We rent gas chromatographs with autosamplers to contract laboratories. The units travel by van, are set up by our own staff, and are then run day and night by people who don't own them.

1. Volume: 3,000 a year. The maker is an instrument firm with its own machining, sheet-metal, electronics and assembly shops. It has outside suppliers for castings, forgings, plastics, rubber, springs, glass and finishing.
2. Analysis: one split inlet and one flame ionisation detector, for capillary columns on 180 mm cages. The oven must run temperature programmes to 450 °C and cool itself between runs. Inlet to 400 °C and 7 bar, detector to 450 °C. Gases arrive in 1/8 inch tube at up to 8 bar.
3. Sampling: 100 vials, unattended. Vials are 12 x 32 mm with 11 mm caps, at most 35 mm high capped, and 5 g full. Rinse bottles are 15 x 45 mm. The syringe is the usual 10 microlitre type with a 42 mm needle, which must enter the inlet at 1 m/s.
4. Upkeep: operators change the 11 mm septum and the 6.3 x 78.5 mm glass liner with hand tools.
5. Space: 1,050 mm wide and 800 mm deep with the oven shut and every moving part at full reach; 1,200 mm high, including room for upkeep.
6. Transport: at most 65 kg. The sampler comes off with hand tools.
7. Knocks: 30 N sideways at the injector's top, down on the vial tray's outer rim, or hung on the needle's open guard, without damage.
8. Supply: 230 V, at most 2,250 W.
9. Safety: opening the oven parts its heater from both mains poles and stops its fan. Opening the needle's guard halts the injector. A Stop key halts the whole sampler.

**Design reasoning**

**What the van and the bench ask**

The hardest loads are knocks, not the work itself. With an injector 450 mm tall, 30 N applied 440 mm up gives 13.2 N m at its foot. A vial weighs 5 g, so the sampler's axes mostly move themselves. Heat shapes the rest: air at 450 °C stands a few centimetres from plastic covers and circuit boards.

**Where a hundred vials can stand**

The case is 580 mm wide: a 310 mm oven with its insulation, and a keypad column beside it. The inlet is at the left, so the injector tower stands over it and the tray hangs off the left side.

| Choice | Taken | Set aside | What settles it |
|---|---|---|---|
| Vial store | five fixed rings and a polar arm | one turning ring | at 15 mm pitch, 100 vials need a ring 477 mm across; beside the case that exceeds 1,050 mm |
| Needle drive | toothed belt, 40 mm per turn | 8 mm lead screw | 1 m/s is 1,500 rpm with the belt, 7,500 rpm with the screw |
| Tower's seat | die-cast cover | moulded cover | a knock presses the post's socket with up to 6 x 13,200 / (10 x 11.2²) = 63 MPa, more than PC-ABS bears |
| Oven heater | behind a shroud | open in the cavity | an open coil radiates straight on to the column |
| Heater's cut-off | contactor and solid-state relay | solid-state relay alone | a solid-state relay leaks and can fail closed |

**Even air at 450 °C**

The cavity is 310 x 280 x 160 mm, round a cage 188 mm across. A 155 mm fan draws air through the shroud's grille, drives it over the coil and returns it by a 7 mm gap round the shroud. That gap also keeps fingers off the coil.

Sides, back and roof have about 30 mm of ceramic fibre, the floor more. Loss at 450 °C is about 0.1 W/m K x 0.43 m² x 400 K / 0.03 m = 570 W, which leaves about 1,000 W of the 1,600 W coil for heating.

To cool, two flaps on one shaft open a 60 mm intake on the fan's suction side and an exhaust on its pressure side. Their motor hangs on the intake duct and so moves with the hot liner.

**Tight joints on hot stems**

Inlet and detector share a foot: an M12 stem with a bead 0.3 mm wide, pressed on a gold-plated seal. At 3 kN the bead bears 3,000 / (π x 7.3 x 0.3) = 436 MPa. The ferrule seats in the seal itself, so the reducing nut's threads seal nothing.

Each heat block's set screw stands in a dimple of the stem, so the block can't drop when heat slackens it. The detector's jet lies wholly inside its block, and a thin neck above keeps heat from the PTFE insulators.

**A tower that lifts off**

The tower slips over a 10 mm post screwed into the die-cast inlet cover. The knock bends the post with 32 x 13,200 / (π x 10³) = 134 MPa. An 8 mm post would see 263 MPa, above the yield of annealed 303. A boss under the tower enters a slot in the cover and aims the needle. A sprung foot then lands on the septum nut and guides the needle in.

The tray stands on three legs. With 30 N on its far rim and its own 3 kg, it tips about the cover's edge with some 12.5 N m. The most loaded leg screw pulls about 85 N.

**Seven small axes**

The gripper reaches radii from 76 to 202.7 mm. It sets a vial into the turret at about 202 mm, in front of the tower's neck, so little reach is left over. The turret's vial floor lies 12 mm below the tray's, so the 52.5 mm lift exceeds the 52 mm needed by 0.5 mm. The tolerances from tray to tower have yet to be added up against both margins.

| Axis | Needs | Drive gives |
|---|---|---|
| Swing | about 0.07 N m: hub, and 0.37 kg of arm at full reach, to 90°/s in 0.1 s | 0.45 N m, NEMA 17 through 5:1 |
| Reach | 0.4 N and bush drag | 12 N, NEMA 11 and screw |
| Lift | 1.1 N: jaw's snap 0.8 N, and weight | 3 N, 15 mm can motor |
| Turret | 6 mN m, loaded, to 180°/s in 0.1 s | 50 mN m, direct |
| Carriage | 0.27 kg to 1 m/s | 20 N to 0.5 m/s, then 10 N |
| Plunger | syringe friction, to be measured | 12 N |
| Flaps | light, balanced about the shaft | 0.12 N m |

The carriage reaches 1 m/s in about 12 mm of its 120 mm stroke, the motor's own inertia left out. The arm turns in two 6803 bearings and slides on two 4 mm rods. Four jaw fingers snap under a vial's cap, and let go when the arm swings aside while a well holds the vial. That saves a gripper motor.

**Pieces at 3,000 a year**

| Pieces | Material | Process | What it asks of the shape |
|---|---|---|---|
| Covers, feet, tower shell, tray, arm shells | PC-ABS V0 | injection moulding | draft, even walls, gates on hidden rims |
| Tower door; quadrants; front trim | PC; PP; PC V0 | injection moulding | the same |
| Inlet cover | aluminium A380 | die casting, then machining | 2° draft; only the post's seat and thread are cut |
| Pan, right cover, rear panel, tower frame | steel DC01 | cut, bent, powder-coated | flanges for stiffness |
| Inner panels, arm chassis | galvanised steel | laser and bend | no coating |
| Oven liner, ducts, shroud, flaps | stainless 304 | cut, bent, sawn, welded | laps for welding |
| Inlet and detector stems; top insert, nuts, jet | stainless 304; 303 | turning | sealing faces cut in one setting |
| Carriage, slider, jaw, swing wheel | acetal | injection moulding | close bores reamed |
| Spindle, bearing housing, slide block | aluminium 6061-T6 | turning, sawing, drilling | seats in line |
| Keypad | silicone | pressing | one mat |

Motors, heaters, valves, pressure sensors, transformer, contactor, display and syringe are bought.

**Mains, leads and gas lines**

The door switch feeds the contactor's coil and the solid-state relay's inputs, so an open door parts heater and fan from both poles. The Stop key drops one relay that cuts all six sampler drives, while the gas valves keep their link. The arm's leads rise through the hollow spindle, and a hard stop keeps them from winding past one turn. The tower's lead hangs slack beside the case, so the tower can be lifted off while connected. Silicone leads run near the oven.

**Building and upkeep**

The oven is built complete, with fan, shroud and flaps, and lowered on to the pan that carries the transformer and mains parts. Bulkhead, deck, inlet and detector follow, then door, keypad column and covers. Tray and tower come last.

For septum or liner, the tower is first lifted off its post. The septum nut is then turned by hand; for the liner, a slotted 24 mm socket goes straight down through the cover's port. The inlet may still stand at 400 °C and 7 bar, so a warning label on the cover, in front of its port, tells operators to let oven and inlet cool, then shut off the carrier gas and let its pressure fall, before they open it.

**Against the brief**

- Volume: mouldings and the casting carry the complex shapes, which suits 3,000 a year; the hours per unit in the maker's own shops are still to be worked out.
- Column cage: met. Gas in 1/8 inch tube: met, with three copper tubes to the manifolds' fittings. Temperatures, cooling and gas pressures: to be tested.
- 100 vials: met, five rings of 20. A carried vial passes only about 3 mm over standing caps, to be tested with worn caps. The turret takes four rinse bottles.
- Needle at 1 m/s: to be tested. At full speed, with the foot's spring compressed, 10 N of drive + 2.6 N of weight - 5 N of spring leaves about 7.6 N for the septum.
- Septum and liner: met, with the tower off its post.
- Space: met; about 930 mm wide and 700 mm deep with the arm at full reach, and 1,035 mm high as the tower clears its post, against 1,050, 800 and 1,200 mm.
- Mass: 49 + 3 + 3 = 55 kg, an estimate, to be weighed.
- Sampler off with hand tools: met. Threads formed in the 1.5 mm deck would wear with frequent removal, and a stripped one could drop the tray and its glass vials, so the tray's M4 screws turn in clinch nuts under the deck. The foremost ends 7 mm above the oven door's plate, where an air slot opens the door's skin, so the door swings clear.
- Knocks: to be tested. The post, its socket and the tray's screws hold by calculation, but the guard's lower hinge arm reaches about 180 MPa at a screw hole, close to the yield of 304. That arm's foot, 7 mm wide, must be widened before release.
- Supply: met; 1,600 + 69 + 140 + 120 W is about 1,930 W. That leaves 320 W of the 2,250 W for losses, more than the 260 W that the transformer's loads take.
- Oven door: met; its switch drops the two-pole contactor. Needle guard: its sensor halts the injector through the tower's board, but until a brake is in, the needle stays up only while the carriage motor has current. Stop key: missed; it cuts the drives' power, and nothing then keeps the carriage from sinking. The needle could come down on a hand, so the carriage motor needs a brake that closes when power goes; its torque, and its room in the tower, have to be worked out.
- The sampler's axes have no encoders, so a lost step shows only at the next homing. Before release, the firmware must home each axis before every injection, or the motors need encoders.
- Van travel and running day and night: not shown. A packed unit has to be shaken, and the sampler, its moving leads and the oven's fan put through a life test.

I have yet to put the carriage's brake and the hinge arm's wider foot into the model that follows. I won't release it until both are in.

design.py (build123d, millimetres) builds the pieces and their assembly, and ends with product, the parts list, where each made piece names the folder of its shop programs. Its other words: bodies: what moves as one, the first standing still; joins: how the copies of a body hold; joints: a tree, each at 0 in the pose drawn; stops: copies that meet at the end of a range; couples: gears, screws, belts and cables; followers: pushed along until they touch; springs: their two ends; cables: drawn only; order: each copy with the way it comes from, and how far; show: about six seconds of the product at work; yearly: how many are made in a year; spec: the ratings, loads, sizes and flows of such a product; drives: what moves each axis; tools: tool points with their payload; unit: two parts of one bought reducer or screw; tolerances: datums, sizes and fits that matter, by piece. Part 1 of 7:

FILE: design.py
"""Benchtop gas chromatograph with an injector tower and a 100-vial sampler tray."""

import functools
import math

from build123d import *


# Four frames: the mainframe's (left front corner, on the bench), the tower's (needle axis, on the inlet cover),
# the tray's (swing axis, on the bench) and the arm's (the tray's, turned until +x points at the gripper).

# ---- Mouldings, sheet and screw holes
WALL, SMALL_WALL, DRAFT, RIB_DRAFT, CAST_DRAFT, EDGE_R, CORNER_R = 3, 2.5, 1, 0.6, 2, 1.5, 2.5
SHUT_OFF = 3  # the lean of an edge along which a mould's halves shut on each other
GATE_POCKET, BEZEL_GATE_Z, SHELL_GATE_Z, BACK_GATE_Z = (10, 0.6), 408, 260, 240  # a gate on a rim faces a pocket of this width and depth in the next piece
THIN, SHEET, PLATE = 1, 1.2, 1.5
CLEAR, PILOT, BOSS, BOSS_PILOT = 4.6, 3.2, 8, 3.3  # ST4.2: clearance, pilot in sheet, boss and its pilot
S_CLEAR, S_PILOT, S_BOSS = 3.3, 2.3, 6  # ST2.9
XS_PILOT = 1.7  # ST2.2
INSERT_BOSS = (9, 4.95)  # for an M4 heat-set insert, which takes a 5 mm hole; its knurl, which stands beyond that, is left off
M25_CLEAR, M3_CLEAR, M4_CLEAR, M5_CLEAR = 2.8, 3.4, 4.5, 5.5
CLINCH_HOLE = {4: 5.4, 5: 6.4}
STANDOFF_D, STANDOFF_L, BOARD_T = 4.2, 10, 1.6
PRESS, KNURL = 0.04, 0.1  # a ground rod in a reamed hole; a knurled part in plastic, measured under its knurl
GRIP_HOLE, GROMMET_HOLE = 10, 8  # for a cord grip on a 4.5 lead; for a grommet on a 1/8 inch tube

# ---- Mainframe, outside
WIDTH, DEPTH = 580, 508
PAN_Z, SKIRT_Z, FOOT_Y, FRONT_FOOT_Y, REAR_FOOT = 33, 20, 8, 132, (90, 78)
FOOT_Z = PAN_Z - PLATE
SCOOP_END, SCOOP_R = (385, 40), 55  # finger room under the latch
SWITCH_AT, SWITCH_CUT_OUT, SWITCH_PANEL = (88, 16), (19.2, 12.9), 2  # snap-in rocker, 19 x 13
SWITCH_BAY_X, SWITCH_FLOOR_Z = 107, (3, 5)  # a wall and a floor shut the switch's terminals in
BADGE_X, BADGE_Z, BADGE_DEPTH = (492, 562), (6, 24), 0.6  # recess in the keypad's foot
SPLIT_X, INLET_COVER_W = 435, 150  # oven side | keypad column; inlet cover | detector lid
TRIM_Z, SHOULDER_Z, TOP_Z, REAR_TOP_Z = 403, 425, 471, 490
FAN_COVER_Y, REAR_COVER_Y, FAN_COVER_TOP = 292, 355, 468
SEAM = 1
DOOR_X, DOOR_Z, DOOR_T, DOOR_AXIS, DOOR_OPEN = (2, 433), (35, 395), 21, (12, 11), 110
GRIP_X, GRIP_DEPTH = (345, 406), 10  # finger recess under the lid
LID_AXIS, LID_REAR, LID_ROD_D, LID_OPEN = (343, 462), 349, 4, 95
LID_LIP, LID_EAR_X, LID_EAR_Y, LID_TAB = 8, (162.5, 422.5), (304, 348), 12  # the lid's two rear lips swing up under tabs on the bracket's ears
LID_PORTS = [(x, y) for x in (340, 367) for y in (125, 205)]
LID_VENT_X, LID_VENT_Y, LID_VENT_PITCH, LID_VENTS = (398, 428), 58, 10, 23
VENT_Y, VENT_PITCH, VENTS, VENT_W, VENT_ROWS = 78, 14, 30, 4.5, ((54, 93), (348, 387))
LEFT_T, LEFT_FRONT, LEFT_VENT_ROWS = 11, 27, ((55, 93), (313, 351))
LEFT_PORTS = ((80, 272, 84), (160, 240, 76), (180, 160, 26), (67, 165, 26), (299, 140, 40))  # knock-outs: y, z, diameter
GAS_PORT_Y, TALL_PORT_X, SHORT_PORT_X = 450, 42, (110, 133)
OVAL_X, OVAL_Y, OVAL_W = (395, 495), (408, 456), (45, 50)  # two low oblong rims on the pneumatics cover
FIELD_X, FIELD_DEPTH, THUMB_AT, THUMB_D = (355, 535), 0.5, 430, 26  # the sunk field round them; a thumb recess in the cover's right side
HOOK_Y, HOOK_SLIDE, PEG_X, PEG_L, STUD_X, RIGHT_LIP = (100, 470), 8, (7, LEFT_T), 6, 571.5, 15  # the side covers slide forward and hook in below
DOOR_VENT_X, DOOR_VENT_W = (90, 220, 350), 80

# ---- Keypad column
BEZEL_X, BEZEL_Z, BEZEL_REAR = (SPLIT_X + SEAM, WIDTH), (PAN_Z + 1, TOP_Z + 1), 30
FACE_Y, FACE_Z, FACE_LEAN, CHIN_Z = -3, 258, 3.5, 55  # the key face passes through FACE_Y at FACE_Z
HOOD_Y, HOOD_LEAN, HOOD_Z, HOOD_SAG = -2, 2.7, 371, 5
WINDOW_X, WINDOW_Z, WINDOW_BEVEL, LENS_Y, LENS_T = (456, 566), (402, 441), 5, 2, 2
KEY_X, KEY_PITCH, KEY_W, KEY_H, KEY_PROUD, KEY_PLAY = 461, 19, 15.5, 10, 2, 0.4
NUMBER_X, NUMBER_Z, NUMBER_PITCH = 518, 179, 15.4
KEYS = [  # middle x, middle z, width
    (471, 280, 35), (520, 280, 16), (548, 280, 33),
    *[(KEY_X + KEY_PITCH * k, z, KEY_W) for z in (259, 244, 109, 93) for k in range(6)],
    *[(KEY_X + 1 + 23.3 * k, 228, 18) for k in range(5)],
    *[(x, 209.5 - NUMBER_PITCH * k, 17) for x in (KEY_X + 1, 495) for k in range(6)],
    *[(NUMBER_X + KEY_PITCH * k, z, KEY_W) for z in (209.5, *(NUMBER_Z - NUMBER_PITCH * i for i in range(4))) for k in range(3)],
    (NUMBER_X + KEY_PITCH / 2, 194.3, KEY_W + KEY_PITCH), (NUMBER_X + 2 * KEY_PITCH, 194.3, KEY_W)]
LAMPS = [(x, z) for x in (528, 560) for z in (346, 330, 314)]
RAMP_LAMPS = [(456 + 13 * k, z) for k, z in enumerate((317, 317, 324, 331, 331))]  # the stages of a run
OVERLAY_X, OVERLAY_Z, OVERLAY_DEPTH = (446, 570), (78, 360), 0.3  # recess round keys and lamps
MAT_X, MAT_Z, MAT_Y, KEY_BOARD_Y, TACT_H = (443, 573), (76, 298), (5.5, 7), 10, 2.5
KEY_BOARD_Z, DISPLAY_Y = (72, 356), 12

# ---- Chassis and oven
OVEN_X, OVEN_Z, CAVITY_W, CAVITY_H, CAVITY_D, PLENUM = 222, 220, 310, 280, 160, 60
OVEN_FRONT, LINER_T, FRAME_T, LAP = 42, 0.6, 0.8, 12
CAVITY_X = (OVEN_X - CAVITY_W / 2, OVEN_X + CAVITY_W / 2)
CAVITY_Z = (OVEN_Z - CAVITY_H / 2, OVEN_Z + CAVITY_H / 2)
SHROUD_Y = OVEN_FRONT + CAVITY_D
LINER_Y = SHROUD_Y + PLENUM
SHELL_HALF, SHELL_LIP, SHELL_Y = 187, 17, 294
SHELL_SCREW = SHELL_HALF + 10
DECK_Z = 398
SHELL_Z = (PAN_Z, DECK_Z - PLATE)
SHELL_MID = ((OVEN_FRONT + FRAME_T + SHELL_Y) / 2, sum(SHELL_Z) / 2)
WOOL_TOP = 389
BULKHEAD_X, DECK_X, PANEL_Y = 432, LEFT_T + 1, DEPTH - SHEET
DECK_EAR_D = 14  # on the deck's front edge, round the clinch nut of the tray's foremost leg
SHROUD_W, SHROUD_H, SHROUD_LEG_X, GRILLE_D, GRILLE_AF, GRILLE_PITCH = 296, 266, 62, 150, 10, 12  # the narrow gap round the shroud keeps fingers out and the plenum under pressure
SHROUD_FOOT, SHROUD_SPACER = 17, (8, 1.5)
COIL_D, COIL_Y, COIL_POST_ANGLE = 200, SHROUD_Y + 16, 45
FAN_D, FAN_BLADES, FAN_Y, FAN_SHAFT_D, FAN_HUB_L, BLADE_H = 156, 6, 246, 8, 14, 24
FAN_STUD_R, FAN_MOTOR_D, FAN_MOTOR_L, FAN_EAR = 62, 100, 85, (0.8, 8)
DUCT_X, DUCT_Z, DUCT, DUCT_END, DUCT_MITRE = 332, (115, 305), 60, 400, 30  # intake below, exhaust above
INTAKE_Y, SHAFT_HOLES, REAR_DUCT, REAR_DUCT_Y = SHROUD_Y - 4, (11.5, 10.6), 64, (380, 540)  # the flap shaft runs in the exhaust's holes and is free in the intake's
FLAP_Y, FLAP_SHAFT_D, FLAP_FLAT, FLAP_W, FLAP_H, FLAP_MOTOR_Z, FLAP_SCREW_PITCH = 345, 10, 3.5, 55, 53, 72, 30
FLAP_Z = (DUCT_Z[0], DUCT_Z[1] + 0.7)  # at 450 C the exhaust duct rises 1.2 against the shaft; its flap then still has 1.5 below it
FLAP_SHAFT_Z, FLAP_SEAT_W, FLAP_BRACKET_W, FLAP_BRACKET_TOP = (75, 342), 4.5, 60, 108
HEATER_HOLE, SENSOR_AT, LEAD_HOLES = (OVEN_X - 30, OVEN_Z - 95), (OVEN_X - 83, OVEN_Z + 20), (12, 6)
SENSOR_L = 26  # the probe stands before the shroud, which hides the coil from it, in the air that has just passed the column
COLUMN_Y, COLUMN_D, COLUMN_SECTION, HANGER_ANGLE, HANGER_D, HANGER_L = 160, 180, (8, 24), 25, 3, 62
LATCH_X, LATCH_T, LATCH_Y, LATCH_Z, LATCH_LIFT, LATCH_PAD_X = 420, 2, (6, 19.7), (25, 305), 5, 374
CATCH_PITCH, CATCH_NECK, CATCH_BARB, CATCH_TIP, LATCH_STOP_Z, LATCH_SPRING_L = 150, 8, 4, 53, (200, 202.2), 14
PIN_D, PIN_SHANK, PIN_L, HINGE_WASHER = 6, 6.5, 7, 1.6
DOOR_SWITCH_AT, PAD_SQUEEZE, PAD_LAP = (OVEN_X + SHELL_SCREW, 120), 2.5, 12
DOOR_RAIL_X, DOOR_RAIL_Z, DOOR_RAIL_Y = (36, 404), (43, 387), 9  # flanges that keep the door plate flat against the pad
TRANSFORMER_AT, AC_BOARD_AT, AC_BOARD, GLAND_AT = (95, 368), (232, 445), (130, 90), (235, 95)
RELAY_AT, RELAY, RELAY_PITCH = (350, 455), (58, 45, 23), 47.6  # panel-mount solid-state relay
CONTACTOR_AT, CONTACTOR, CONTACTOR_EARS, CONTACTOR_PITCH = (266, 342), (33.5, 52.5, 47), 68.5, 60  # two-pole, on the pan
RECTIFIER_AT, RECTIFIER = (122, 474), (29, 7.5)
MAIN_BOARD_AT, MAIN_BOARD = (330, 250), (220, 160)
SOCKET_X, SOCKET_Z, SOCKET_WAYS = 520, (330, 290, 250), (15, 15, 9)  # tower, tray, host
D_SUB, JACK_POST_H, PLUG_EAR, HOOD_L = {15: (39.2, 33.3, 24.6), 9: (30.8, 25, 16.3)}, 5, 3, 33  # DA-15 and DE-9: flange, screws, shell
INLET_FAN_AT, SHIELD_X, SHIELD_Y, SHIELD_Z = (70, 324), (30, 330), (366, 498), 480
MANIFOLD_X, MANIFOLD_Y, MANIFOLD, SUPPLY_Z, OUTLET_Z, TRAP_L = (75, 105, 165, 195), 395, (20, 70, 30), 18, 6, 32
SUPPLY_X = (MANIFOLD_X[0], *MANIFOLD_X[2:])  # carrier gas, hydrogen, air; the second module vents the split
GAS_BOARD_AT, GAS_BOARD = (268, 432), (70, 100)
WAY_D, SWITCH_WAY, DECK_WAYS = 20, (19, 100), ((190, 316), (390, 316), (385, 420))  # holes for cables
BAY_WAYS = ((316, 350), (316, 376), (420, 376), (400, 110), (100, 120), (370, 110))  # through the bulkhead: y, z
CABLE_CLIP_HOLE, CABLE_CLIP_RING, CABLE_CLIP_RISE = 4.8, (10, 13), 10.5  # push-in cable clips keep the plastic leads off the oven's shell and the exhaust
SWITCH_RUN, SWITCH_NOTCH = (14.5, 442), (31, 57)  # the switch's lead lies along the pan at this x and y; the oven's rear corner is cut back to this x and z
FAN_RUN_Y, SAMPLER_RUN_Z = 356, 185  # the inlet fan's pair stays over the deck; the sampler's leads pass under the exhaust
TOWER_BIGHT = ((485, 184), (415, 120), (345, 120), (290, 190), (265, 450))  # y, z: the tower's lead hangs slack beside the left cover, so that the tower lifts off its post and lies on the lid

# ---- Inlet and flame detector
INLET_AT, BACK_INLET_AT, DETECTOR_AT, INLET_PORT_D = (106, 98), (106, 182), LID_PORTS[0], 64
LABEL_X, LABEL_Y, LABEL_T = (86, 144), (8, 44), 0.3  # the warning on the inlet cover, in front of the port
WELL_D, CARRIER_D, CARRIER_PCD, STEM_D, FOOT_D, HEAT_BLOCK_Z, HEAT_BLOCK = 48, 68, 58, 15, 12, 362, (40, 24, 29)
CARTRIDGE_X, PROBE_X, CARTRIDGE_L = 14.5, -14, 25
HEAT_SLOT_R, HEAT_SLOT_ANGLE = (21, 24.5), 112  # three slots leave only narrow bridges between a hot stem and the deck
ZONE_WAYS, ZONE_WAY_D, ZONE_LEAD_Z = ((15, 0), (-15, 0)), 8, 5.4  # the heater's and the sensor's leads come up here, and lie lower than the insert nut

# ---- Injector tower
TOWER_X, TOWER_FRONT, TOWER_REAR, TOWER_BACK, TOWER_H = (-93, 26), -62, 36, 42, 450
TOWER_CHAMFER, TOWER_CORNER_R, TOWER_EDGE_R = ((6, TOWER_FRONT), (TOWER_X[1], -24)), 4, 1.2
NECK_X, NECK_FRONT, NECK_Z, WAIST_Z, RECESS_Z, RECESS_Y, BASE_Z = -66, -35, 186, 211, 86, 14, (8, 26)
BULGE_AT, BULGE_R, BULGE_Z, BULGE_BLEND = (-37, -31), 16, 124, 3
PANE_X, PANE_TOP, PANE_T, PANE_AXIS, PANE_OPEN = (-22, 22.5), 341, 2, (18.4, -31.5), 158
LIGHT_X, LIGHT_Z, LIGHT_PITCH, LIGHTS = -10, 271, 10, 7
TURRET_AT, TURRET_R, POCKET_R, TURRET_HUB_R = (-22.5, -30), 47, 37.5, 26
TURRET_Z, TURRET_RIM_Z, VIAL_FLOOR, BOTTLE_FLOOR = (30, 77), (61, 67), 45, 32
NEEDLE_ANGLE = math.degrees(math.atan2(-TURRET_AT[1], -TURRET_AT[0]))
VIAL_D, BOTTLE_D = 12.4, 15.4  # 12 x 32 sample vial, 15 x 45 wash bottle
CAPPED_VIAL, CAPPED_BOTTLE, HEADROOM = 35, 48, 1  # their greatest heights with septum and cap
LEAD_IN_DEPTH, TURRET_LEAD_IN, TRAY_LEAD_IN = 1.6, 1.3, 0.9  # chamfers at the wells' mouths
VIAL_ANGLES, BOTTLE_ANGLES, OPEN_SECTOR = [180 + 26 * k for k in range(-3, 4)], (-71, -40, 40, 71), 20
FRAME_X, FRAME_Y, FRAME_TOP, SPINE_T = (-46, 22), 35, 440, 2
ROD_D, ROD_X, ROD_Y, ROD_Z = 6, (-20, 8), 24, (14, 446.5)
BELT_X, BELT_Y, BELT_W, BELT_T, PULLEY_D, PULLEY_Z, IDLER_Z = -32, 10.3, 6, 1.3, 12.2, 408, 118  # GT2, 20 teeth
CARRIAGE_X, CARRIAGE_Y, CARRIAGE_Z, STROKE = (-41.5, 13.5), (17.7, 20.5), (205, 300), 120
OVERRUN, TOP_STOP_X, TOP_STOP_H, TOP_STOP_WINDOW, TOP_STOP_RELIEF = 2, -14, 16, 24, 4  # a tab of the frame stops the carriage just over its home, with the flag still before the sensor
CLAMP_Z, CLAMP, CLAMP_PITCH, BELT_GRIP, BELT_TAKE_UP = 262, (18, 20), 11.6, 1, 3  # the clamp squeezes the belt to BELT_GRIP
NEEDLE_TIP, NEEDLE_L, BARREL_D, BARREL_L, PLUNGER_STROKE = 88, 42, 6.5, 86, 50  # 10 microlitre syringe
CLIP_T, CLIP_BITE, FLANGE_BITE = 0.8, 0.4, 0.14  # the leaf presses the barrel into its cradle with 30 N, and the flange into the taper of its slot
PLUNGER_SCREW_AT, PLUNGER_ROD_AT, CARRIER_Z = (-13, 2), (9, 7), (226, 238)
SUPPORT_AT, SUPPORT_D, NEEDLE_FOOT_D, NEEDLE_FOOT_Z, NEEDLE_HOLE, NEEDLE_LEAD_IN = (9, 14), 4, 8, (88.5, 90), 0.8, 2  # the sliding foot that guides the needle
POST_SOCKET, POST_THREAD = 12, 8  # reamed seat in the inlet cover, and M8 below it
POST_AT, POST_D, POST_H, DOWEL_AT, GUIDE_W, GUIDE_Y, GUIDE_Z = (-54, 16), 10, 160, (2, -40), 16, (4, 24), (129, 149)
TOWER_BOARD_AT, FRAME_WAY, PANE_STOP_Z = (2, 305), (-24, 378), (92, 100)
SAMPLER_BOARD, SAMPLER_HOLES = (130, 56), (122, 48)

# ---- Tray and arm
TRAY_AT, ARM_ANGLE, SWING = (-135, 110), 212, (-205, 150)
TRAY_R, QUADRANT_R, QUADRANT_Z = 149, (62, 146), (477, 506)
QUADRANT_FLOOR = 482  # a carried vial passes 3 mm over the caps of those that stand on it
LEDGE, LEDGE_SPANS = (1, 3), ((4, 25.5), (28.5, 44))  # round each quadrant's foot, between tab and stubs: proud, high; angles
RINGS, ROWS = (76, 91, 106, 121, 136), 5
TRAY_PLATE_Z, TRAY_BASE_Z, BOX_X, BOX_Y, BOX_Z = (465, 477), (455, 458), (-45, 134), (-92, 125), 414
LEGS = ((-85, 207), (40, 179), (118, 195))  # y of each leg, x of its screw
LEG_W, LEG_PAD = 14, 4
HUB_R, HUB_Z, HUB_PEAK, HUB_SLOT = 60, (482, 523), 532, 34
MODULE, WHEEL_TEETH, PINION_TEETH, GEAR_Z = 1, 90, 18, (463, 471)
PINION_AT = (0, MODULE * (WHEEL_TEETH + PINION_TEETH) / 2)
SPINDLE_BEARING, BEARING_Z, SPINDLE_Z, SPINDLE_PCD, HOUSING_PCD = (17, 26, 5), (438, 453), (428, 512), 28.5, 40  # 6803
TRAY_BOARD_AT = (92, 15)
SWING_END = (SWING[1] + SWING[0] + 360) / 2  # the middle of the sector that the arm never enters, where its hard stop stands
SWING_FLAG_R, SWING_STOP_R, SWING_STOP_T = (36, 38.4), (51.5, 56.5), 1.8
SWING_BUTTRESS = (2.4, 12)  # braces the stop's lug both ways, up to 1 under the hub: wide, long
ARM_U, ARM_W, ARM_Z, ARM_WALL = (-140, 73), 32, (524.2, 566), 1.8
BLOCK_U, BLOCK_TOP, COLUMN_U, COLUMN_TOP = -97, 576, (32, 38), 607
GRIPPER_U, GRIPPER_W, GRIPPER_Z, JAW_Z = 86, 19, (566, 605), 547
FINGER_U, FINGER_V, HOOK_U, HOOK_H = (4.6, 6.3), (3.2, 5.8), 3.4, 2.3  # for a vial's 11 mm cap and 8.5 mm neck
REACH, LIFT = (-10, 116.7), 52.5
CHASSIS_U, CHASSIS_Z, CHASSIS_W, REACH_Z, ARM_ROD_D, ARM_ROD_V, ARM_ROD_Z = (-105.2, 49.2), 526.3, 28, 553, 4, 8, 534
SLIDE_U, LIFT_SCREW_U, LIFT_ROD_U, LIFT_Z, SLIDER_Z = (13.5, 37.5), 57.5, 66.5, (527.4, 594), (582, 592)
SLIDE_FOOT, LIFT_JOURNAL, RUN = 8, 2, 0.05  # the slide block's tongue; the lift screw's plain end; play of reamed guides
MOTOR_PLATE_TOP, ARM_LEDGE, ARM_LEDGE_PLAY = REACH_Z + 15, (6, 5, 1.2), 0.15  # a ledge in each shell lies over the chassis' rear plate: long, wide, thick
ARM_LOOP_U = -40  # the bend of the leads' rolling loop, which goes back by half of the reach
ARM_ROD_POSITION = 0.06  # the zone in which the axis of each rod's seat lies
RISER_U, RISER_Z, RISER_D = 32.5, 542.5, 5  # the leads' way up through the slide block

# ---- Stepper motors: body, length, hole pitch, screw, pilot, shaft
NEMA17, NEMA17_FLAT, NEMA11 = (42, 34, 31, 3, 22, 5), (42, 24, 31, 3, 22, 5), (28, 31, 23, 2.5, 22, 5)
CAN_D, CAN_L, CAN_EARS = 15, 10.5, 21


# ================================================================ Outlines and features

WAYS = {"+x": (1, 0, 0), "-x": (-1, 0, 0), "+y": (0, 1, 0), "-y": (0, -1, 0), "+z": (0, 0, 1), "-z": (0, 0, -1)}


def about(middle, size):
    return (middle - size / 2, middle + size / 2)


def inset(span, by):
    return (span[0] + by, span[1] - by)


def polar(r, angle, centre=(0, 0)):
    return (centre[0] + r * math.cos(math.radians(angle)), centre[1] + r * math.sin(math.radians(angle)))


def corners(centre, size):
    return [(u, v) for u in about(centre[0], size[0]) for v in about(centre[1], size[1])]


def poly(*points, r=0):
    face = Face(Wire.make_polygon([Vector(*p) for p in points]))
    return face.fillet_2d(r, face.vertices()) if r else face


def rect(u, v, r=0):
    return poly((u[0], v[0]), (u[1], v[0]), (u[1], v[1]), (u[0], v[1]), r=r)


def disc(d, at=(0, 0)):
    return Face(Wire.make_circle(d / 2, Plane((*at, 0))))


def curved(*steps):
    """An outline of points; a step [through, to] is an arc."""
    edges, here = [], steps[0]
    for step in (*steps[1:], steps[0]):
        to = step[1] if isinstance(step, list) else step
        if isinstance(step, list):
            edges.append(Edge.make_three_point_arc(here, step[0], to))
        elif math.dist(here, to) > 1e-6:
            edges.append(Edge.make_line(here, to))
        here = to
    return Face(Wire(edges))


def eased(outline, r, but=None):
    """An outline with its corners rounded, but for the one at that point."""
    return outline.fillet_2d(r, [v for v in outline.vertices() if not but or math.dist((v.X, v.Y), but) > 0.1]) if r else outline


def slot(a, b, w):
    turn = math.degrees(math.atan2(b[1] - a[1], b[0] - a[0]))
    rim = lambda end, angle: polar(w / 2, turn + angle, end)
    return curved(rim(a, -90), rim(b, -90), [rim(b, 0), rim(b, 90)], rim(a, 90), [rim(a, 180), rim(a, -90)])


def notch(span, mouth, floor):
    """A gap in a moulded wall, `span` wide at its mouth; its sides lean for the mould's shut-off."""
    narrow = inset(span, abs(floor - mouth) * math.tan(math.radians(SHUT_OFF)))
    return poly((span[0], mouth), (span[1], mouth), (narrow[1], floor), (narrow[0], floor))


def band(radii, start, end):
    """A part of a ring, between two angles."""
    (inner, outer), middle = radii, (start + end) / 2
    return curved(polar(inner, start), polar(outer, start), [polar(outer, middle), polar(outer, end)], polar(inner, end), [polar(inner, middle), polar(inner, start)])


def hexagon(across_flats, at=(0, 0)):
    return poly(*(polar(across_flats / math.sqrt(3), 60 * k, at) for k in range(6)))


def flatted(d, flat, at=(0, 0)):
    """A shaft's section with a flat toward +u, that far from the axis."""
    angle = math.degrees(math.acos(2 * flat / d))
    return curved(polar(d / 2, angle, at), [polar(d / 2, 180, at), polar(d / 2, -angle, at)])


def gear(teeth, backlash):
    """Involute teeth, 20 degrees, a tooth on +u."""
    pitch_r = MODULE * teeth / 2
    base, root, tip = pitch_r * math.cos(math.radians(20)), pitch_r - 1.25 * MODULE, pitch_r + MODULE
    involute = lambda r: math.tan(a := math.acos(min(base / r, 1))) - a
    half = lambda r: math.degrees((math.pi * MODULE / 2 - backlash) / (2 * pitch_r) + involute(pitch_r) - involute(r))
    low, steps = max(base, root), []
    for k in range(teeth):
        on = lambda r, side: polar(r, 360 * k / teeth + side * half(r))
        steps += [on(root, -1), on(low, -1), [on(pitch_r, -1), on(tip, -1)], on(tip, 1), [on(pitch_r, 1), on(low, 1)], on(root, 1)]
    return curved(*steps)


def prism(axis, outline, start, end, draft=0):
    """An outline drawn across the axis (x: y, z; y: x, z; z: x, y), extruded from start to end and narrowing by the draft."""
    along = Vector(WAYS["+" + axis])
    plane = Plane(along * start, x_dir=(0, 1, 0) if axis == "x" else (1, 0, 0), z_dir=along * math.copysign(1, end - start))
    if plane.y_dir.dot(Vector(0, 1, 0) if axis == "z" else Vector(0, 0, 1)) < 0:
        outline = outline.mirror(Plane.XZ)
    outline = outline if outline.normal_at().Z > 0 else -outline
    rise = Vector(0, 0, abs(end - start))
    return plane.location * (Solid.extrude_taper(outline, rise, draft) if draft else Solid.extrude(outline, rise))


def pad(axis, outlines, start, end, draft=0, mode=Mode.ADD):
    add([prism(axis, o, start, end, draft) for o in (outlines if isinstance(outlines, list) else [outlines])], mode=mode)


def pocket(axis, outlines, start, end, draft=0):
    pad(axis, outlines, start, end, draft, Mode.SUBTRACT)


def crowned(axis, outline, rim, top, r, draft=DRAFT):
    """A drafted prism with the edges of its top rounded."""
    solid = prism(axis, outline, rim, top, draft)
    roof = solid.faces().sort_by(Axis((0, 0, 0), WAYS["+" + axis]))[-1 if top > rim else 0]
    return solid.fillet(r, roof.edges()) if r else solid


def softened(core, axis, rim, r):
    """The shape of a hollow with all its edges rounded, but for those at its open side."""
    along = Vector(WAYS["+" + axis])
    return core.fillet(r, [edge for edge in core.edges() if abs((edge @ 0.5).dot(along) - rim) > 0.01]) if r else core


def cup(axis, outline, rim, top, wall=WALL, draft=DRAFT, inner_r=None):
    """A moulded shell, open at its rim, its inside corners rounded with half the wall; outline(by) is its plan, set in by that much."""
    add(crowned(axis, outline(0), rim, top, EDGE_R))
    hollow = prism(axis, outline(wall), rim, top - math.copysign(wall, top - rim), draft)
    add(softened(hollow, axis, rim, wall / 2 if inner_r is None else inner_r), mode=Mode.SUBTRACT)


def plan(u, v):
    return lambda by: rect(inset(u, by), inset(v, by), CORNER_R if by == 0 else 0)


def spun(profile, at=(0, 0)):
    """A solid of revolution about z from (diameter, z) points."""
    section = Face(Wire.make_polygon([(d / 2, 0, z) for d, z in profile]))
    return Pos(*at) * Solid.revolve(section, 360, Axis.Z)


def turned(outside, inside=()):
    """A turned blank from its outside and its bore, both listed from the lowest z up."""
    add(spun([*outside, *(inside[::-1] if inside else [(0, outside[-1][1]), (0, outside[0][1])])]))


def flange(parent, level, side, at, span, to, t):
    """A right-angled flange, inner radius t. The parent's outer face looks toward `parent` at `level` and ends 2 t short of `at`,
    where the flange's outer face looks toward `side`; the flange runs to `to`."""
    axis = next(a for a in "xyz" if a not in (parent[1], side[1]))
    p, s = (1 if way[0] == "+" else -1 for way in (parent, side))
    point = lambda down, back: (level - p * down, at - s * back)[::1 if parent[1] < side[1] else -1]
    length, mid = abs(to - level), 1 - math.sqrt(0.5)
    pad(axis, curved(point(0, 2 * t), [point(2 * t * mid, 2 * t * mid), point(2 * t, 0)], point(length, 0), point(length, t), point(2 * t, t),
                     [point(t + t * mid, t + t * mid), point(t, 2 * t)]), *span)


def fix(way, points):
    """Places of screws: the face under the head, with the shank pointing that way."""
    return [Plane(p, z_dir=-Vector(WAYS[way])).location for p in points]


def beyond(places, by, turned_round=False):
    """Places further down the screws' axes, for washers, nuts and standoffs."""
    return [p * Pos(0, 0, -by) * Rot(180 * turned_round, 0, 0) for p in places]


def holes(places, d, start=-1, end=6):
    """Holes on the screws' axes, between two depths under their heads."""
    add([p * Pos(0, 0, -end) * Solid.make_cylinder(d / 2, end - start) for p in places], mode=Mode.SUBTRACT)


def posts(places, d, tip, root, mode=Mode.ADD, draft=RIB_DRAFT):
    """Drafted pillars on the screws' axes, d across at the tip; tip and root are depths under the heads."""
    length = abs(root - tip)
    pillar = Solid.make_cone(d / 2, d / 2 + length * math.tan(math.radians(draft)), length)
    add([p * Pos(0, 0, -tip) * Rot(180 * (root > tip), 0, 0) * pillar for p in places], mode=mode)


def cored(places, d, mouth, end):
    """Drafted holes, d across a little inside their mouth."""
    posts(places, d + 0.1 - 2 * abs(end - mouth) * math.tan(math.radians(RIB_DRAFT)), end, mouth, Mode.SUBTRACT)


def bosses(places, tip, root, d=BOSS, pilot=BOSS_PILOT):
    """Screw bosses, cored down to the wall that they stand on; root is that wall's inner face."""
    posts(places, d, tip, root + 0.5)
    cored(places, pilot, tip - 0.1, root)


def rod_profile(d, length, lead=0.4):
    return ([(d - 2 * lead, 0), (d, lead), (d, length - lead), (d - 2 * lead, length)],)


def drilled(place, d, depth):
    """A blind hole with the point of a 118 degree drill."""
    add(place * spun([(0, -depth - 0.3 * d), (d, -depth), (d, 0), (0, 0)]), mode=Mode.SUBTRACT)


def lead_ins(places, d, by, top):
    """Chamfers that widen the mouths of wells, d across, by that much on each side."""
    add([spun([(0, top - LEAD_IN_DEPTH), (d - 0.2, top - LEAD_IN_DEPTH), (d + 2 * by, top), (0, top)], at) for at in places], mode=Mode.SUBTRACT)


def seen_from(frame, places):
    return [frame.inverse() * p for p in places]


# ================================================================ Frames and screws

TOWER, TRAY = Pos(*INLET_AT, SHOULDER_Z), Pos(*TRAY_AT)
ARM = TRAY * Rot(0, 0, ARM_ANGLE)
SIDE_PLACES = [Pos(OVEN_X, *SHELL_MID) * Rot(0, turn, 0) * Pos(-SHELL_HALF, 0, 0) for turn in (0, 180)]
SHELL_SCREW_X = about(OVEN_X, 2 * SHELL_SCREW)
REAR_FOOT_AT = [(x, DEPTH - REAR_FOOT[1] / 2) for x in (REAR_FOOT[0] / 2, WIDTH - REAR_FOOT[0] / 2)]

FRONT_FOOT_SCREWS = fix("-z", [(SHELL_SCREW_X[0], 122, PAN_Z), (70, 32, PAN_Z), (310, 32, PAN_Z)])
SWITCH_FLOOR_SCREWS = fix("+z", [(x, y, SWITCH_FLOOR_Z[0]) for x, y in ((18, 60), (64, 20), (88, 116))])
KEY_FOOT_SCREWS = fix("-z", [(470, 112, PAN_Z), (560, 112, PAN_Z), (515, 70, PAN_Z)])
REAR_FOOT_SCREWS = fix("-z", [(x, at[1] + 8, PAN_Z) for at in REAR_FOOT_AT for x in about(at[0], 40)])
SIDE_FOOT_SCREWS = fix("+z", [(x, y, FOOT_Z) for x in SHELL_SCREW_X for y in (158, 268)])
FRAME_SCREWS = fix("+y", [(x, OVEN_FRONT, z) for x in SHELL_SCREW_X for z in about(SHELL_MID[1], 300)])
BACK_SCREWS = fix("-y", [(x, SHELL_Y + PLATE, z) for x in SHELL_SCREW_X for z in about(SHELL_MID[1], 300)])
DECK_SCREWS = fix("-z", [(x, y, DECK_Z) for x in SHELL_SCREW_X for y in (68, 248)])
BULKHEAD_SCREWS = fix("+z", [(BULKHEAD_X + 11, y, FOOT_Z) for y in (160, 400)])
PANEL_TAB_X = (30, 60)
PANEL_FOOT_SCREWS = fix("-y", [(sum(PANEL_TAB_X) / 2, DEPTH, 48)])
PANEL_DECK_SCREWS = fix("-y", [(x, DEPTH, DECK_Z - 12) for x in (60, 400)])
PANEL_BAY_SCREWS = fix("-y", [(BULKHEAD_X + 11, DEPTH, z) for z in (100, 380)])
BAY_FRONT_SCREWS = fix("-x", [(BULKHEAD_X + 2 * SHEET, 50, z) for z in (70, 380)])
BAY_FOOT_SCREWS = fix("-z", [(545, 43, PAN_Z + SHEET)])
BAY_ROOF_SCREWS = fix("+x", [(BULKHEAD_X, y, 412) for y in (90, 310)])
RIGHT_SCREWS = fix("-x", [(WIDTH, 44, 416), (WIDTH, 358, 416), (WIDTH, DEPTH - 10, 48)])
LEFT_SCREWS = fix("+x", [(6, y, 381) for y in (61, 320)])
BEZEL_SCREWS = fix("-y", [(x, BEZEL_REAR + SHEET, z) for x in about(sum(BEZEL_X) / 2, 64) for z in (66, 378)])
KEY_BOARD_LOW_SCREWS, KEY_BOARD_TOP_SCREWS = (fix("-y", [(x, KEY_BOARD_Y + BOARD_T, z) for x in inset(MAT_X, 4.5) for z in rows]) for rows in ((120, 205, 291), (351,)))
KEY_BOARD_SCREWS = KEY_BOARD_LOW_SCREWS + KEY_BOARD_TOP_SCREWS  # the key face leans back, so the top two are short
DISPLAY_SCREWS = fix("-y", [(x, DISPLAY_Y + BOARD_T, z) for x in inset(MAT_X, 5) for z in (389, 454)])
BAY_COVER_SCREWS = fix("+z", [(sum(BEZEL_X) / 2, y, SHOULDER_Z - SHEET) for y in (80, 300)])
TRIM_SCREWS = fix("-z", [(x, 30, SHOULDER_Z - 5) for x in (185, 320)])
INLET_COVER_SCREWS = fix("-z", [(120, 268, SHOULDER_Z - 5), (136, 64, SHOULDER_Z - 5)])
FAN_COVER_SCREWS = fix("-z", [(132, 322, DECK_Z + WALL)])
REAR_COVER_SCREWS = fix("-z", [(x, y, REAR_TOP_Z - 4) for x, y in ((60, 478), (300, 478), (78, 394))])
LID_BRACKET_SCREWS = fix("-z", [(x, y, DECK_Z + PLATE) for x in inset(LID_EAR_X, 8.5) for y in inset(LID_EAR_Y, 6.5)])
SHIELD_SCREWS = fix("-z", [(x, y, DECK_Z + THIN) for x in inset(SHIELD_X, -9) for y in inset(SHIELD_Y, 25)])
INLET_FAN_SCREWS = fix("-z", [(*p, DECK_Z + 15) for p in corners(INLET_FAN_AT, (40, 40))[::3]])
HINGE_PINS = fix("+z", [(*DOOR_AXIS, FOOT_Z)]) + fix("-z", [(*DOOR_AXIS, DECK_Z + PLATE)])
HINGE_SCREWS = fix("-z", [(x, 31, DECK_Z + PLATE) for x in (22, 38)])
DOOR_SCREWS = fix("-y", [(x, DOOR_T, z) for x in (32, 412) for z in (75, 215, 360)])
DOOR_PAD_SCREWS = fix("+y", [(x, DOOR_T - SHEET, z) for x, z in corners((OVEN_X, OVEN_Z), (260, 230))])
SHROUD_SCREWS = fix("+y", [(x, LINER_Y - FRAME_T, z) for x, z in corners((OVEN_X, OVEN_Z), (2 * SHROUD_LEG_X, SHROUD_H - SHROUD_FOOT - 2))])
COIL_SCREWS = fix("+y", [(x, SHROUD_Y, z) for x, z in (polar(COIL_D / 2, COIL_POST_ANGLE + 90 * k, (OVEN_X, OVEN_Z)) for k in range(4))])
SENSOR_SCREWS = fix("+y", [(SENSOR_AT[0], SHROUD_Y, z) for z in about(SENSOR_AT[1], 16)])
HANGER_PLACES = fix("+y", [(x, SHROUD_Y, z) for x, z in (polar((COLUMN_D - COLUMN_SECTION[0] - HANGER_D) / 2, 90 + a, (OVEN_X, OVEN_Z)) for a in (-HANGER_ANGLE, HANGER_ANGLE))])
FAN_STUDS = fix("-y", [(x, SHELL_Y, z) for x, z in (polar(FAN_STUD_R, 60 + 120 * k, (OVEN_X, OVEN_Z)) for k in range(3))])
FLAP_SCREWS = fix("-y", [(DUCT_X, FLAP_Y + FLAP_FLAT + THIN, z) for middle in FLAP_Z for z in about(middle, FLAP_SCREW_PITCH)])
FLAP_MOTOR_SCREWS = fix("-z", [(*p, FLAP_MOTOR_Z + PLATE) for p in corners((DUCT_X, FLAP_Y), (NEMA17[2],) * 2)[::3]])
FLAP_BRACKET_SCREWS = (fix("+x", [(DUCT_X - DUCT / 2 - PLATE, y, FLAP_BRACKET_TOP - 8) for y in about(FLAP_Y, FLAP_BRACKET_W - 12)])
                       + fix("-x", [(DUCT_X + DUCT / 2 + PLATE, FLAP_Y - FLAP_BRACKET_W / 2 + 6, FLAP_BRACKET_TOP - 8)]))
REAR_DUCT_SCREWS = fix("+x", [(DUCT_X - DUCT / 2 - PLATE, (REAR_DUCT_Y[0] + DUCT_END) / 2, z) for z in DUCT_Z])
TRANSFORMER_SCREWS = fix("-z", [(*p, PAN_Z + 3) for p in corners(TRANSFORMER_AT, (104, 112))])
AC_BOARD_SCREWS = fix("-z", [(*p, FOOT_Z + STANDOFF_L + BOARD_T) for p in corners(AC_BOARD_AT, (AC_BOARD[0] - 10, AC_BOARD[1] - 10))])
GAS_BOARD_SCREWS = fix("-z", [(*p, SHELL_Z[1] + STANDOFF_L + BOARD_T) for p in corners(GAS_BOARD_AT, (GAS_BOARD[0] - 10, GAS_BOARD[1] - 10))])
MAIN_BOARD_SCREWS = fix("-x", [(BULKHEAD_X + STANDOFF_L + BOARD_T, MAIN_BOARD_AT[0] + k * (MAIN_BOARD[0] - 12) / 2, z) for k in (-1, 0, 1) for z in about(MAIN_BOARD_AT[1], MAIN_BOARD[1] - 12)])
MAIN_BOARD_SCREWS += fix("-x", [(BULKHEAD_X + STANDOFF_L + BOARD_T, MAIN_BOARD_AT[0] + u, MAIN_BOARD_AT[1] + v) for u, v in ((88, -7), (-100, 12))])  # beside the plugs at its ends
JACK_POSTS = fix("-y", [(x, DEPTH, z) for z, ways in zip(SOCKET_Z, SOCKET_WAYS) for x in about(SOCKET_X, D_SUB[ways][1])])
JACK_SCREWS = beyond(JACK_POSTS[:4], -JACK_POST_H - PLUG_EAR)
RELAY_SCREWS = fix("-z", [(x, RELAY_AT[1], PAN_Z + 3) for x in about(RELAY_AT[0], RELAY_PITCH)])
CONTACTOR_SCREWS = fix("-z", [(CONTACTOR_AT[0], y, PAN_Z + 3) for y in about(CONTACTOR_AT[1], CONTACTOR_PITCH)])
RECTIFIER_SCREWS = fix("-z", [(*RECTIFIER_AT, PAN_Z + RECTIFIER[1])])
LUG_T, LOCK_T = 0.8, 0.5
EARTH_SCREWS = fix("-z", [(x, 360, PAN_Z + LUG_T + LOCK_T) for x in (190, 215)])  # the cord's earth; the wires to oven, fan motor and rear panel
OVEN_EARTH_AT = (240, 125)
EARTH_STUD = fix("-y", [(OVEN_EARTH_AT[0], SHELL_Y, OVEN_EARTH_AT[1])])
EARTH_NUT = beyond(EARTH_STUD, -PLATE - LUG_T - LOCK_T)
PANEL_EARTH_SCREWS = fix("+y", [(300, PANEL_Y - LUG_T - LOCK_T, 60)])
HOOK_STUDS = fix("+z", [(STUD_X, y, FOOT_Z) for y in HOOK_Y])
GROMMETS = fix("-y", [(x, DEPTH, DECK_Z + SUPPLY_Z) for x in SUPPLY_X])
MANIFOLD_SCREWS = fix("+z", [(x + dx, MANIFOLD_Y + dy, SHELL_Z[1]) for x in MANIFOLD_X for dx, dy in ((-6, 8), (6, 62))])
CARRIER_SCREWS = fix("-z", [(*polar(CARRIER_PCD / 2, 60 + 120 * k, at), DECK_Z + PLATE) for at in (INLET_AT, DETECTOR_AT) for k in range(3)])
GAS_PORTS = fix("-z", [(x, GAS_PORT_Y, SHIELD_Z) for x in (TALL_PORT_X, *SHORT_PORT_X)])
PAN_CLIPS = [Plane((SWITCH_RUN[0], y, PAN_Z), x_dir=(0, 1, 0)).location for y in (180, 280, 380)] + [Pos(100, SWITCH_RUN[1], PAN_Z)]  # the lead runs along each clip's x
DECK_CLIPS = [Pos(x, FAN_RUN_Y, DECK_Z) for x in (150, 290)]
PANEL_CLIPS = [Plane((x, DEPTH, SAMPLER_RUN_Z), x_dir=(1, 0, 0), z_dir=(0, 1, 0)).location for x in (400, 275, 155, 30)]

# in the tower's frame
SIDE_X = FRAME_X[0]
SPINE_SCREWS = fix("+z", [(x, ROD_Y, BASE_Z[1] - SMALL_WALL) for x in (-36, -6)])
TURRET_MOTOR_SCREWS = fix("+z", [(*p, BASE_Z[1] - SMALL_WALL) for p in corners(TURRET_AT, (NEMA11[2],) * 2)[::3]])
CARRIAGE_MOTOR_SCREWS = fix("-x", [(SIDE_X + SPINE_T, *p) for p in corners((BELT_Y, PULLEY_Z), (NEMA17[2],) * 2)])
TOWER_BOARD_SCREWS = fix("+x", [(SIDE_X + SPINE_T - STANDOFF_L - BOARD_T, *p) for p in corners(TOWER_BOARD_AT, SAMPLER_HOLES[::-1])])
SHELL_TAB_Y = -46
TOWER_SHELL_SCREWS = fix("-y", [(-78, SHELL_TAB_Y + SPINE_T, z) for z in (228, 382)])
TOWER_BACK_SCREWS = fix("-y", [(-6, TOWER_BACK, z) for z in (50, 420)])
HINGE_ARM_Z, HINGE_ARM_T = (RECESS_Z + 0.5, PANE_TOP - 0.5), 4
HINGE_ARM_PLACES = [Pos(PANE_AXIS[0], 0, HINGE_ARM_Z[0] + HINGE_ARM_T), Pos(PANE_AXIS[0], 0, HINGE_ARM_Z[1] - HINGE_ARM_T) * Rot(0, 180, 0)]
HINGE_FOOT_SCREWS, HINGE_EYE = fix("-y", [(0, FRAME_Y + SPINE_T, z) for z in (-13, -24)]), fix("-z", [(0, PANE_AXIS[1], 0)])
HINGE_ARM_SCREWS = [arm * screw for arm in HINGE_ARM_PLACES for screw in HINGE_FOOT_SCREWS]
STRIPPER_X, STRIPPER_Z = -36, max(VIAL_FLOOR + CAPPED_VIAL, BOTTLE_FLOOR + CAPPED_BOTTLE) + HEADROOM + PLATE
STRIPPER_SCREWS = fix("-y", [(STRIPPER_X, FRAME_Y + SPINE_T, z) for z in (60, 69)])
LIGHT_SCREWS = fix("+x", [(SIDE_X, -34, z) for z in (280, 322)])
LIGHT_Y = TOWER_FRONT + PANE_T + 5
PANE_SENSOR_SCREWS = fix("+y", [(-18, LIGHT_Y - 3, LIGHT_Z)])
PLUNGER_MOTOR_SCREWS = fix("+z", [(*p, CARRIAGE_Z[1] - shelf) for p, shelf in zip(corners(PLUNGER_SCREW_AT, (NEMA11[2],) * 2), (3, 3.25))])  # the shelf thickens toward its root

BELT_CLAMP_SCREWS = fix("+y", [(x, CARRIAGE_Y[0] - BELT_GRIP - PLATE, CLAMP_Z) for x in about(BELT_X, CLAMP_PITCH)])
GUIDE_SCREWS = fix("-x", [(SIDE_X + SPINE_T, GUIDE_Y[0] + 3.5, z) for z in inset(GUIDE_Z, 5)])
CLIP_SCREWS = fix("+y", [(-18, CLIP_BITE - BARREL_D / 2 - CLIP_T, CARRIAGE_Z[0] + 5)])
FORK_SCREWS = fix("-z", [(*SUPPORT_AT, CARRIAGE_Z[1] + PLATE)])
CARRIAGE_HOME_SCREWS = fix("+y", [(-6, FRAME_Y - 3, 292)])
PLUNGER_HOME_SCREWS = fix("+y", [(-5, CARRIAGE_Y[0] - 3, 246)])
TURRET_HOME_SCREWS = fix("-z", [(TURRET_AT[0] - 23.5, TURRET_AT[1], BASE_Z[1] + 3)])

# in the tray's frame
LEG_SCREWS = fix("-z", [(x, y, SHOULDER_Z + LEG_PAD) for y, x in LEGS])
TRAY_PLATE_SCREWS = fix("-z", [(*polar(100, 45 + 90 * k), TRAY_PLATE_Z[1] - 4) for k in range(4)])
TRAY_FLOOR_SCREWS = fix("+z", [(x, y, BOX_Z) for x in inset(BOX_X, 12) for y in inset(BOX_Y, 14)])
HOUSING_SCREWS = fix("-z", [(*polar(HOUSING_PCD / 2, 30 + 120 * k), TRAY_BASE_Z[1]) for k in range(3)])
SWING_MOTOR_SCREWS = fix("-z", [(*p, TRAY_BASE_Z[1]) for p in corners(PINION_AT, (NEMA17[2],) * 2)])
TRAY_BOARD_SCREWS = fix("+z", [(*p, TRAY_BASE_Z[0] - 10 - BOARD_T) for p in corners(TRAY_BOARD_AT, SAMPLER_HOLES[::-1])])
SWING_HOME_SCREWS = fix("-z", [(0, -50, TRAY_BASE_Z[1] + 3)])

# in the arm's frame
SPINDLE_SCREWS = fix("+z", [(*polar(SPINDLE_PCD / 2, 60 + 120 * k), SPINDLE_Z[1] - 3) for k in range(3)])
SLIDE_SCREWS = fix("+z", [(u, 0, HUB_Z[1] - SMALL_WALL) for u in (17, 25.5)])
REACH_MOTOR_SCREWS = fix("-x", [(CHASSIS_U[0] + SHEET, *p) for p in corners((0, REACH_Z), (NEMA11[2],) * 2)[::3]])
LIFT_BRACKET_SCREWS = fix("-x", [(CHASSIS_U[1] + SHEET, v, 548) for v in (-10.3, 10.3)])
LIFT_MOTOR_SCREWS = fix("-z", [(LIFT_SCREW_U, v, LIFT_Z[1] + 0.8) for v in about(0, CAN_EARS)])
ARM_TAB_V = -4
ARM_SCREWS = fix("+y", [(-114, ARM_TAB_V - ARM_WALL, 533), (43.5, ARM_TAB_V - ARM_WALL, 584)])
JAW_SCREWS = fix("+z", [(GRIPPER_U, 0, SLIDER_Z[1] - 4.5)])
REACH_HOME_SCREWS = fix("+x", [(CHASSIS_U[1] - SHEET - 3, -10.5, 572)])
LIFT_HOME_SCREWS = fix("-x", [(CHASSIS_U[1] + SHEET + 3, 7, 576)])


# ================================================================ Mainframe: feet, door and covers

def sunk(places, top, floor, d=9, draft=RIB_DRAFT):
    """Wells for screw heads: `top` is the outer face above the head, `floor` the depth at which the boss ends."""
    posts(places, d + 2 * 2, min(WALL, floor), top + 1, draft=draft)
    if floor > WALL:
        posts(places, BOSS + 0.5, floor, WALL - 0.5, draft=draft)
    posts(places, d, 0, top - 1, Mode.SUBTRACT, draft)
    posts(places, CLEAR, -1, floor + 1, Mode.SUBTRACT, draft)


def foot_bosses(places):
    posts(places, BOSS, 14, PLATE + 1)
    cored(places, BOSS_PILOT, PLATE - 0.1, 15)


def front_foot_plan(by):
    y0, (x1, y1) = FOOT_Y, SCOOP_END
    centre, r = (x1, y1 - SCOOP_R), SCOOP_R + by
    start = (x1 - math.sqrt(r ** 2 - (y0 + by - centre[1]) ** 2), y0 + by)
    return eased(curved((by, y0 + by), start, [polar(r, 120, centre), (x1, y1 + by)], (SPLIT_X - 2 - by, y1 + by), (SPLIT_X - 2 - by, 70 - by),
                        (110 - by, 70 - by), (110 - by, FRONT_FOOT_Y - by), (by, FRONT_FOOT_Y - by)), 0 if by else CORNER_R, but=(x1, y1))


SWITCH_HOLE, SWITCH_FACE = [about(at, size) for at, size in zip(SWITCH_AT, SWITCH_CUT_OUT)], FOOT_Y - 0.2


def make_front_foot():
    with BuildPart() as foot:
        cup("z", front_foot_plan, 0, FOOT_Z)
        foot_bosses(FRONT_FOOT_SCREWS)
        floor_t = SWITCH_FLOOR_Z[1] - SWITCH_FLOOR_Z[0]
        posts(SWITCH_FLOOR_SCREWS, S_BOSS - 0.6, floor_t, FOOT_Z - SWITCH_FLOOR_Z[0] - 1)
        cored(SWITCH_FLOOR_SCREWS, S_PILOT, floor_t - 0.1, 10.3)
        pad("z", rect(about(SWITCH_BAY_X - 1, SMALL_WALL), (FOOT_Y + 2, 70)), FOOT_Z - 1, SWITCH_FLOOR_Z[1], RIB_DRAFT)
        pad("y", rect(about(SWITCH_AT[0], 25), (0, 25)), FOOT_Y + 2, SWITCH_FACE)  # seat of the power switch
        pocket("z", rect(about(SWITCH_AT[0], 23), (SWITCH_FACE + SWITCH_PANEL - 0.1, FOOT_Y + 5)), 0, 24, RIB_DRAFT)  # lets its barbs open
        pocket("y", rect(*SWITCH_HOLE), FOOT_Y - 1, FOOT_Y + 5)
        pocket("z", disc(GRIP_HOLE + 2, SWITCH_WAY), FOOT_Z - WALL, FOOT_Z + 1)  # way for the switch's leads
    return foot.part


def make_switch_floor():
    with BuildPart() as floor:
        pad("z", rect((WALL + 0.4, SWITCH_BAY_X - 0.4), inset((FOOT_Y, FRONT_FOOT_Y), WALL + 0.4), 1), *SWITCH_FLOOR_Z)
        holes(SWITCH_FLOOR_SCREWS, S_CLEAR)
    return floor.part


KEY_FOOT_PLAN, REAR_FOOT_PLAN = plan((SPLIT_X, WIDTH), (FOOT_Y, FRONT_FOOT_Y)), plan(about(0, REAR_FOOT[0]), about(0, REAR_FOOT[1]))


def make_keypad_foot():
    with BuildPart() as foot:
        cup("z", KEY_FOOT_PLAN, 0, FOOT_Z)
        foot_bosses(KEY_FOOT_SCREWS)
        posts(BAY_FOOT_SCREWS, BOSS + 1, 12, SHEET + PLATE + 1)  # hoods the screw's point
        cored(BAY_FOOT_SCREWS, CLEAR + 0.4, SHEET, 10.2)
        pocket("y", rect(BADGE_X, BADGE_Z, 1.5), FOOT_Y - 1, FOOT_Y + BADGE_DEPTH)
    return foot.part


def make_rear_foot():
    with BuildPart() as foot:
        cup("z", REAR_FOOT_PLAN, 0, FOOT_Z)
        foot_bosses(seen_from(Pos(*REAR_FOOT_AT[0]), REAR_FOOT_SCREWS[:2]))
    return foot.part


DOOR_PLAN = plan(DOOR_X, DOOR_Z)
LATCH_SEAT_Z, LATCH_SPRING_Y = LATCH_Z[1] + LATCH_SPRING_L, 13
CATCH_Z = [z - (CATCH_NECK + LATCH_LIFT + 1) / 2 for z in about(SHELL_MID[1], CATCH_PITCH)]  # the undersides of the two hooks' necks
CATCH_SLOTS = [((LATCH_X - 1.8, LATCH_X + 3), (z - 0.2, z + CATCH_NECK + LATCH_LIFT + 1.2)) for z in CATCH_Z]  # wider on the side to which the hooks swing
HINGE_NOTCH, LATCH_NOTCH = notch((DOOR_X[0] + WALL + 0.2, 33), DOOR_T, WALL + 0.5), notch(about(LATCH_X, LATCH_T + 2.7), DOOR_T, LATCH_Y[0] - 0.5)
DOOR_VENTS = [notch(about(x, DOOR_VENT_W), DOOR_T, 11) for x in DOOR_VENT_X]  # air rises between skin and plate
DOOR_NOTCHES = ([HINGE_NOTCH, LATCH_NOTCH, *DOOR_VENTS[:2]], [HINGE_NOTCH, *DOOR_VENTS])  # in its lower and its upper edge


def make_door_skin():
    latch_way = (LATCH_X - 6, DOOR_X[1] - 2)
    with BuildPart() as skin:
        cup("y", DOOR_PLAN, DOOR_T, 0)
        bosses(DOOR_SCREWS, SHEET, DOOR_T - WALL)
        pad("y", [rect((DOOR_X[0] + 2, latch_way[0] + 1), about(z, 1.8)) for z in (145, 290)] + [rect(about(x, 1.8), inset(DOOR_RAIL_Z, 4)) for x in (150, 290)], WALL - 0.5, 12, RIB_DRAFT)
        pad("y", [rect(latch_way, about(z, 1.8)) for z in (60, 145, 290)], WALL - 0.5, LATCH_Y[0] - 0.2, RIB_DRAFT)  # the latch slides between these ribs and the plate
        pad("y", rect(latch_way, inset(LATCH_STOP_Z, -0.04)), WALL - 0.5, LATCH_Y[0] + 4, RIB_DRAFT)  # stops it both ways
        pad("y", [rect(latch_way, (LATCH_SEAT_Z - 0.1, LATCH_SEAT_Z + 2.1)), *(rect(about(x, 2), (LATCH_SEAT_Z - 4, LATCH_SEAT_Z + 1)) for x in about(LATCH_X, 9))], WALL - 0.5, 19, RIB_DRAFT)  # its spring's seat
        for notches, z in zip(DOOR_NOTCHES, DOOR_Z):
            pocket("z", notches, *about(z, 4 * WALL))
    return skin.part


def make_latch():
    """A sliding bar with a finger pad under the door. Two hooks drop behind the oven's frame, one above and one below the middle of the seal."""
    (front, back), (low, high), behind = LATCH_Y, LATCH_Z, OVEN_FRONT + FRAME_T + THIN + 0.05
    hook = lambda z: poly((back - 1, z), (behind, z), (behind, z - CATCH_BARB), (behind + 1.5, z - CATCH_BARB), (CATCH_TIP, z + 2), (CATCH_TIP, z + CATCH_NECK), (back - 1, z + CATCH_NECK))
    with BuildPart() as latch:
        pad("x", [rect(LATCH_Y, (low + 2 * LATCH_T, high)), rect(about(LATCH_SPRING_Y, 4), (high - 1, high + 5)), *map(hook, CATCH_Z)], *about(LATCH_X, LATCH_T))
        flange("+x", LATCH_X + LATCH_T / 2, "-z", low, LATCH_Y, LATCH_PAD_X, LATCH_T)
        pocket("x", rect((front - 1, front + 4.5), (LATCH_STOP_Z[0] - LATCH_LIFT, LATCH_STOP_Z[1])), *about(LATCH_X, 2 * LATCH_T))
    return latch.part


def face_y(z):
    return FACE_Y + (z - FACE_Z) * math.tan(math.radians(FACE_LEAN))


def hood_y(z):
    return HOOD_Y + (z - BEZEL_Z[1]) * math.tan(math.radians(HOOD_LEAN))


@functools.cache
def bezel_body(by):
    """The keypad column's outside, set in by that much."""
    x0, x1 = inset(BEZEL_X, -1)
    with BuildPart() as front:  # what lies before the key face and under the hood
        pad("y", curved((x0, 0), (x1, 0), (x1, HOOD_Z + by), [((x0 + x1) / 2, HOOD_Z - HOOD_SAG + by), (x0, HOOD_Z + by)]), -30, 10, DRAFT)
        pad("x", poly((-40, 0), (face_y(0) + by, 0), (face_y(400) + by, 400), (-40, 400)), x0 - 1, x1 + 1, mode=Mode.INTERSECT)
    with BuildPart() as body:
        pad("y", plan(BEZEL_X, BEZEL_Z)(by), BEZEL_REAR, -25, RIB_DRAFT)
        add(front.part, mode=Mode.SUBTRACT)
        pocket("x", poly((-40, 340), (hood_y(340) + by, 340), (hood_y(480) + by, 480), (-40, 480)), x0, x1)
        pocket("x", poly((FOOT_Y + 6, BEZEL_Z[0] - 5 + 1.3 * by), (face_y(CHIN_Z) - 6, CHIN_Z + 5 + 1.3 * by), (-40, 0)), x0, x1)  # chin
        if not by:
            fillet(body.edges().filter_by(lambda edge: edge.bounding_box().max.Y < BEZEL_REAR - 5), EDGE_R)
    return body.part


def key_outline(key, grow=0):
    return rect(about(key[0], key[2] + 2 * grow), about(key[1], KEY_H + 2 * grow), 1.5 + grow)


KEY_PILOT_DEPTH = 7.1
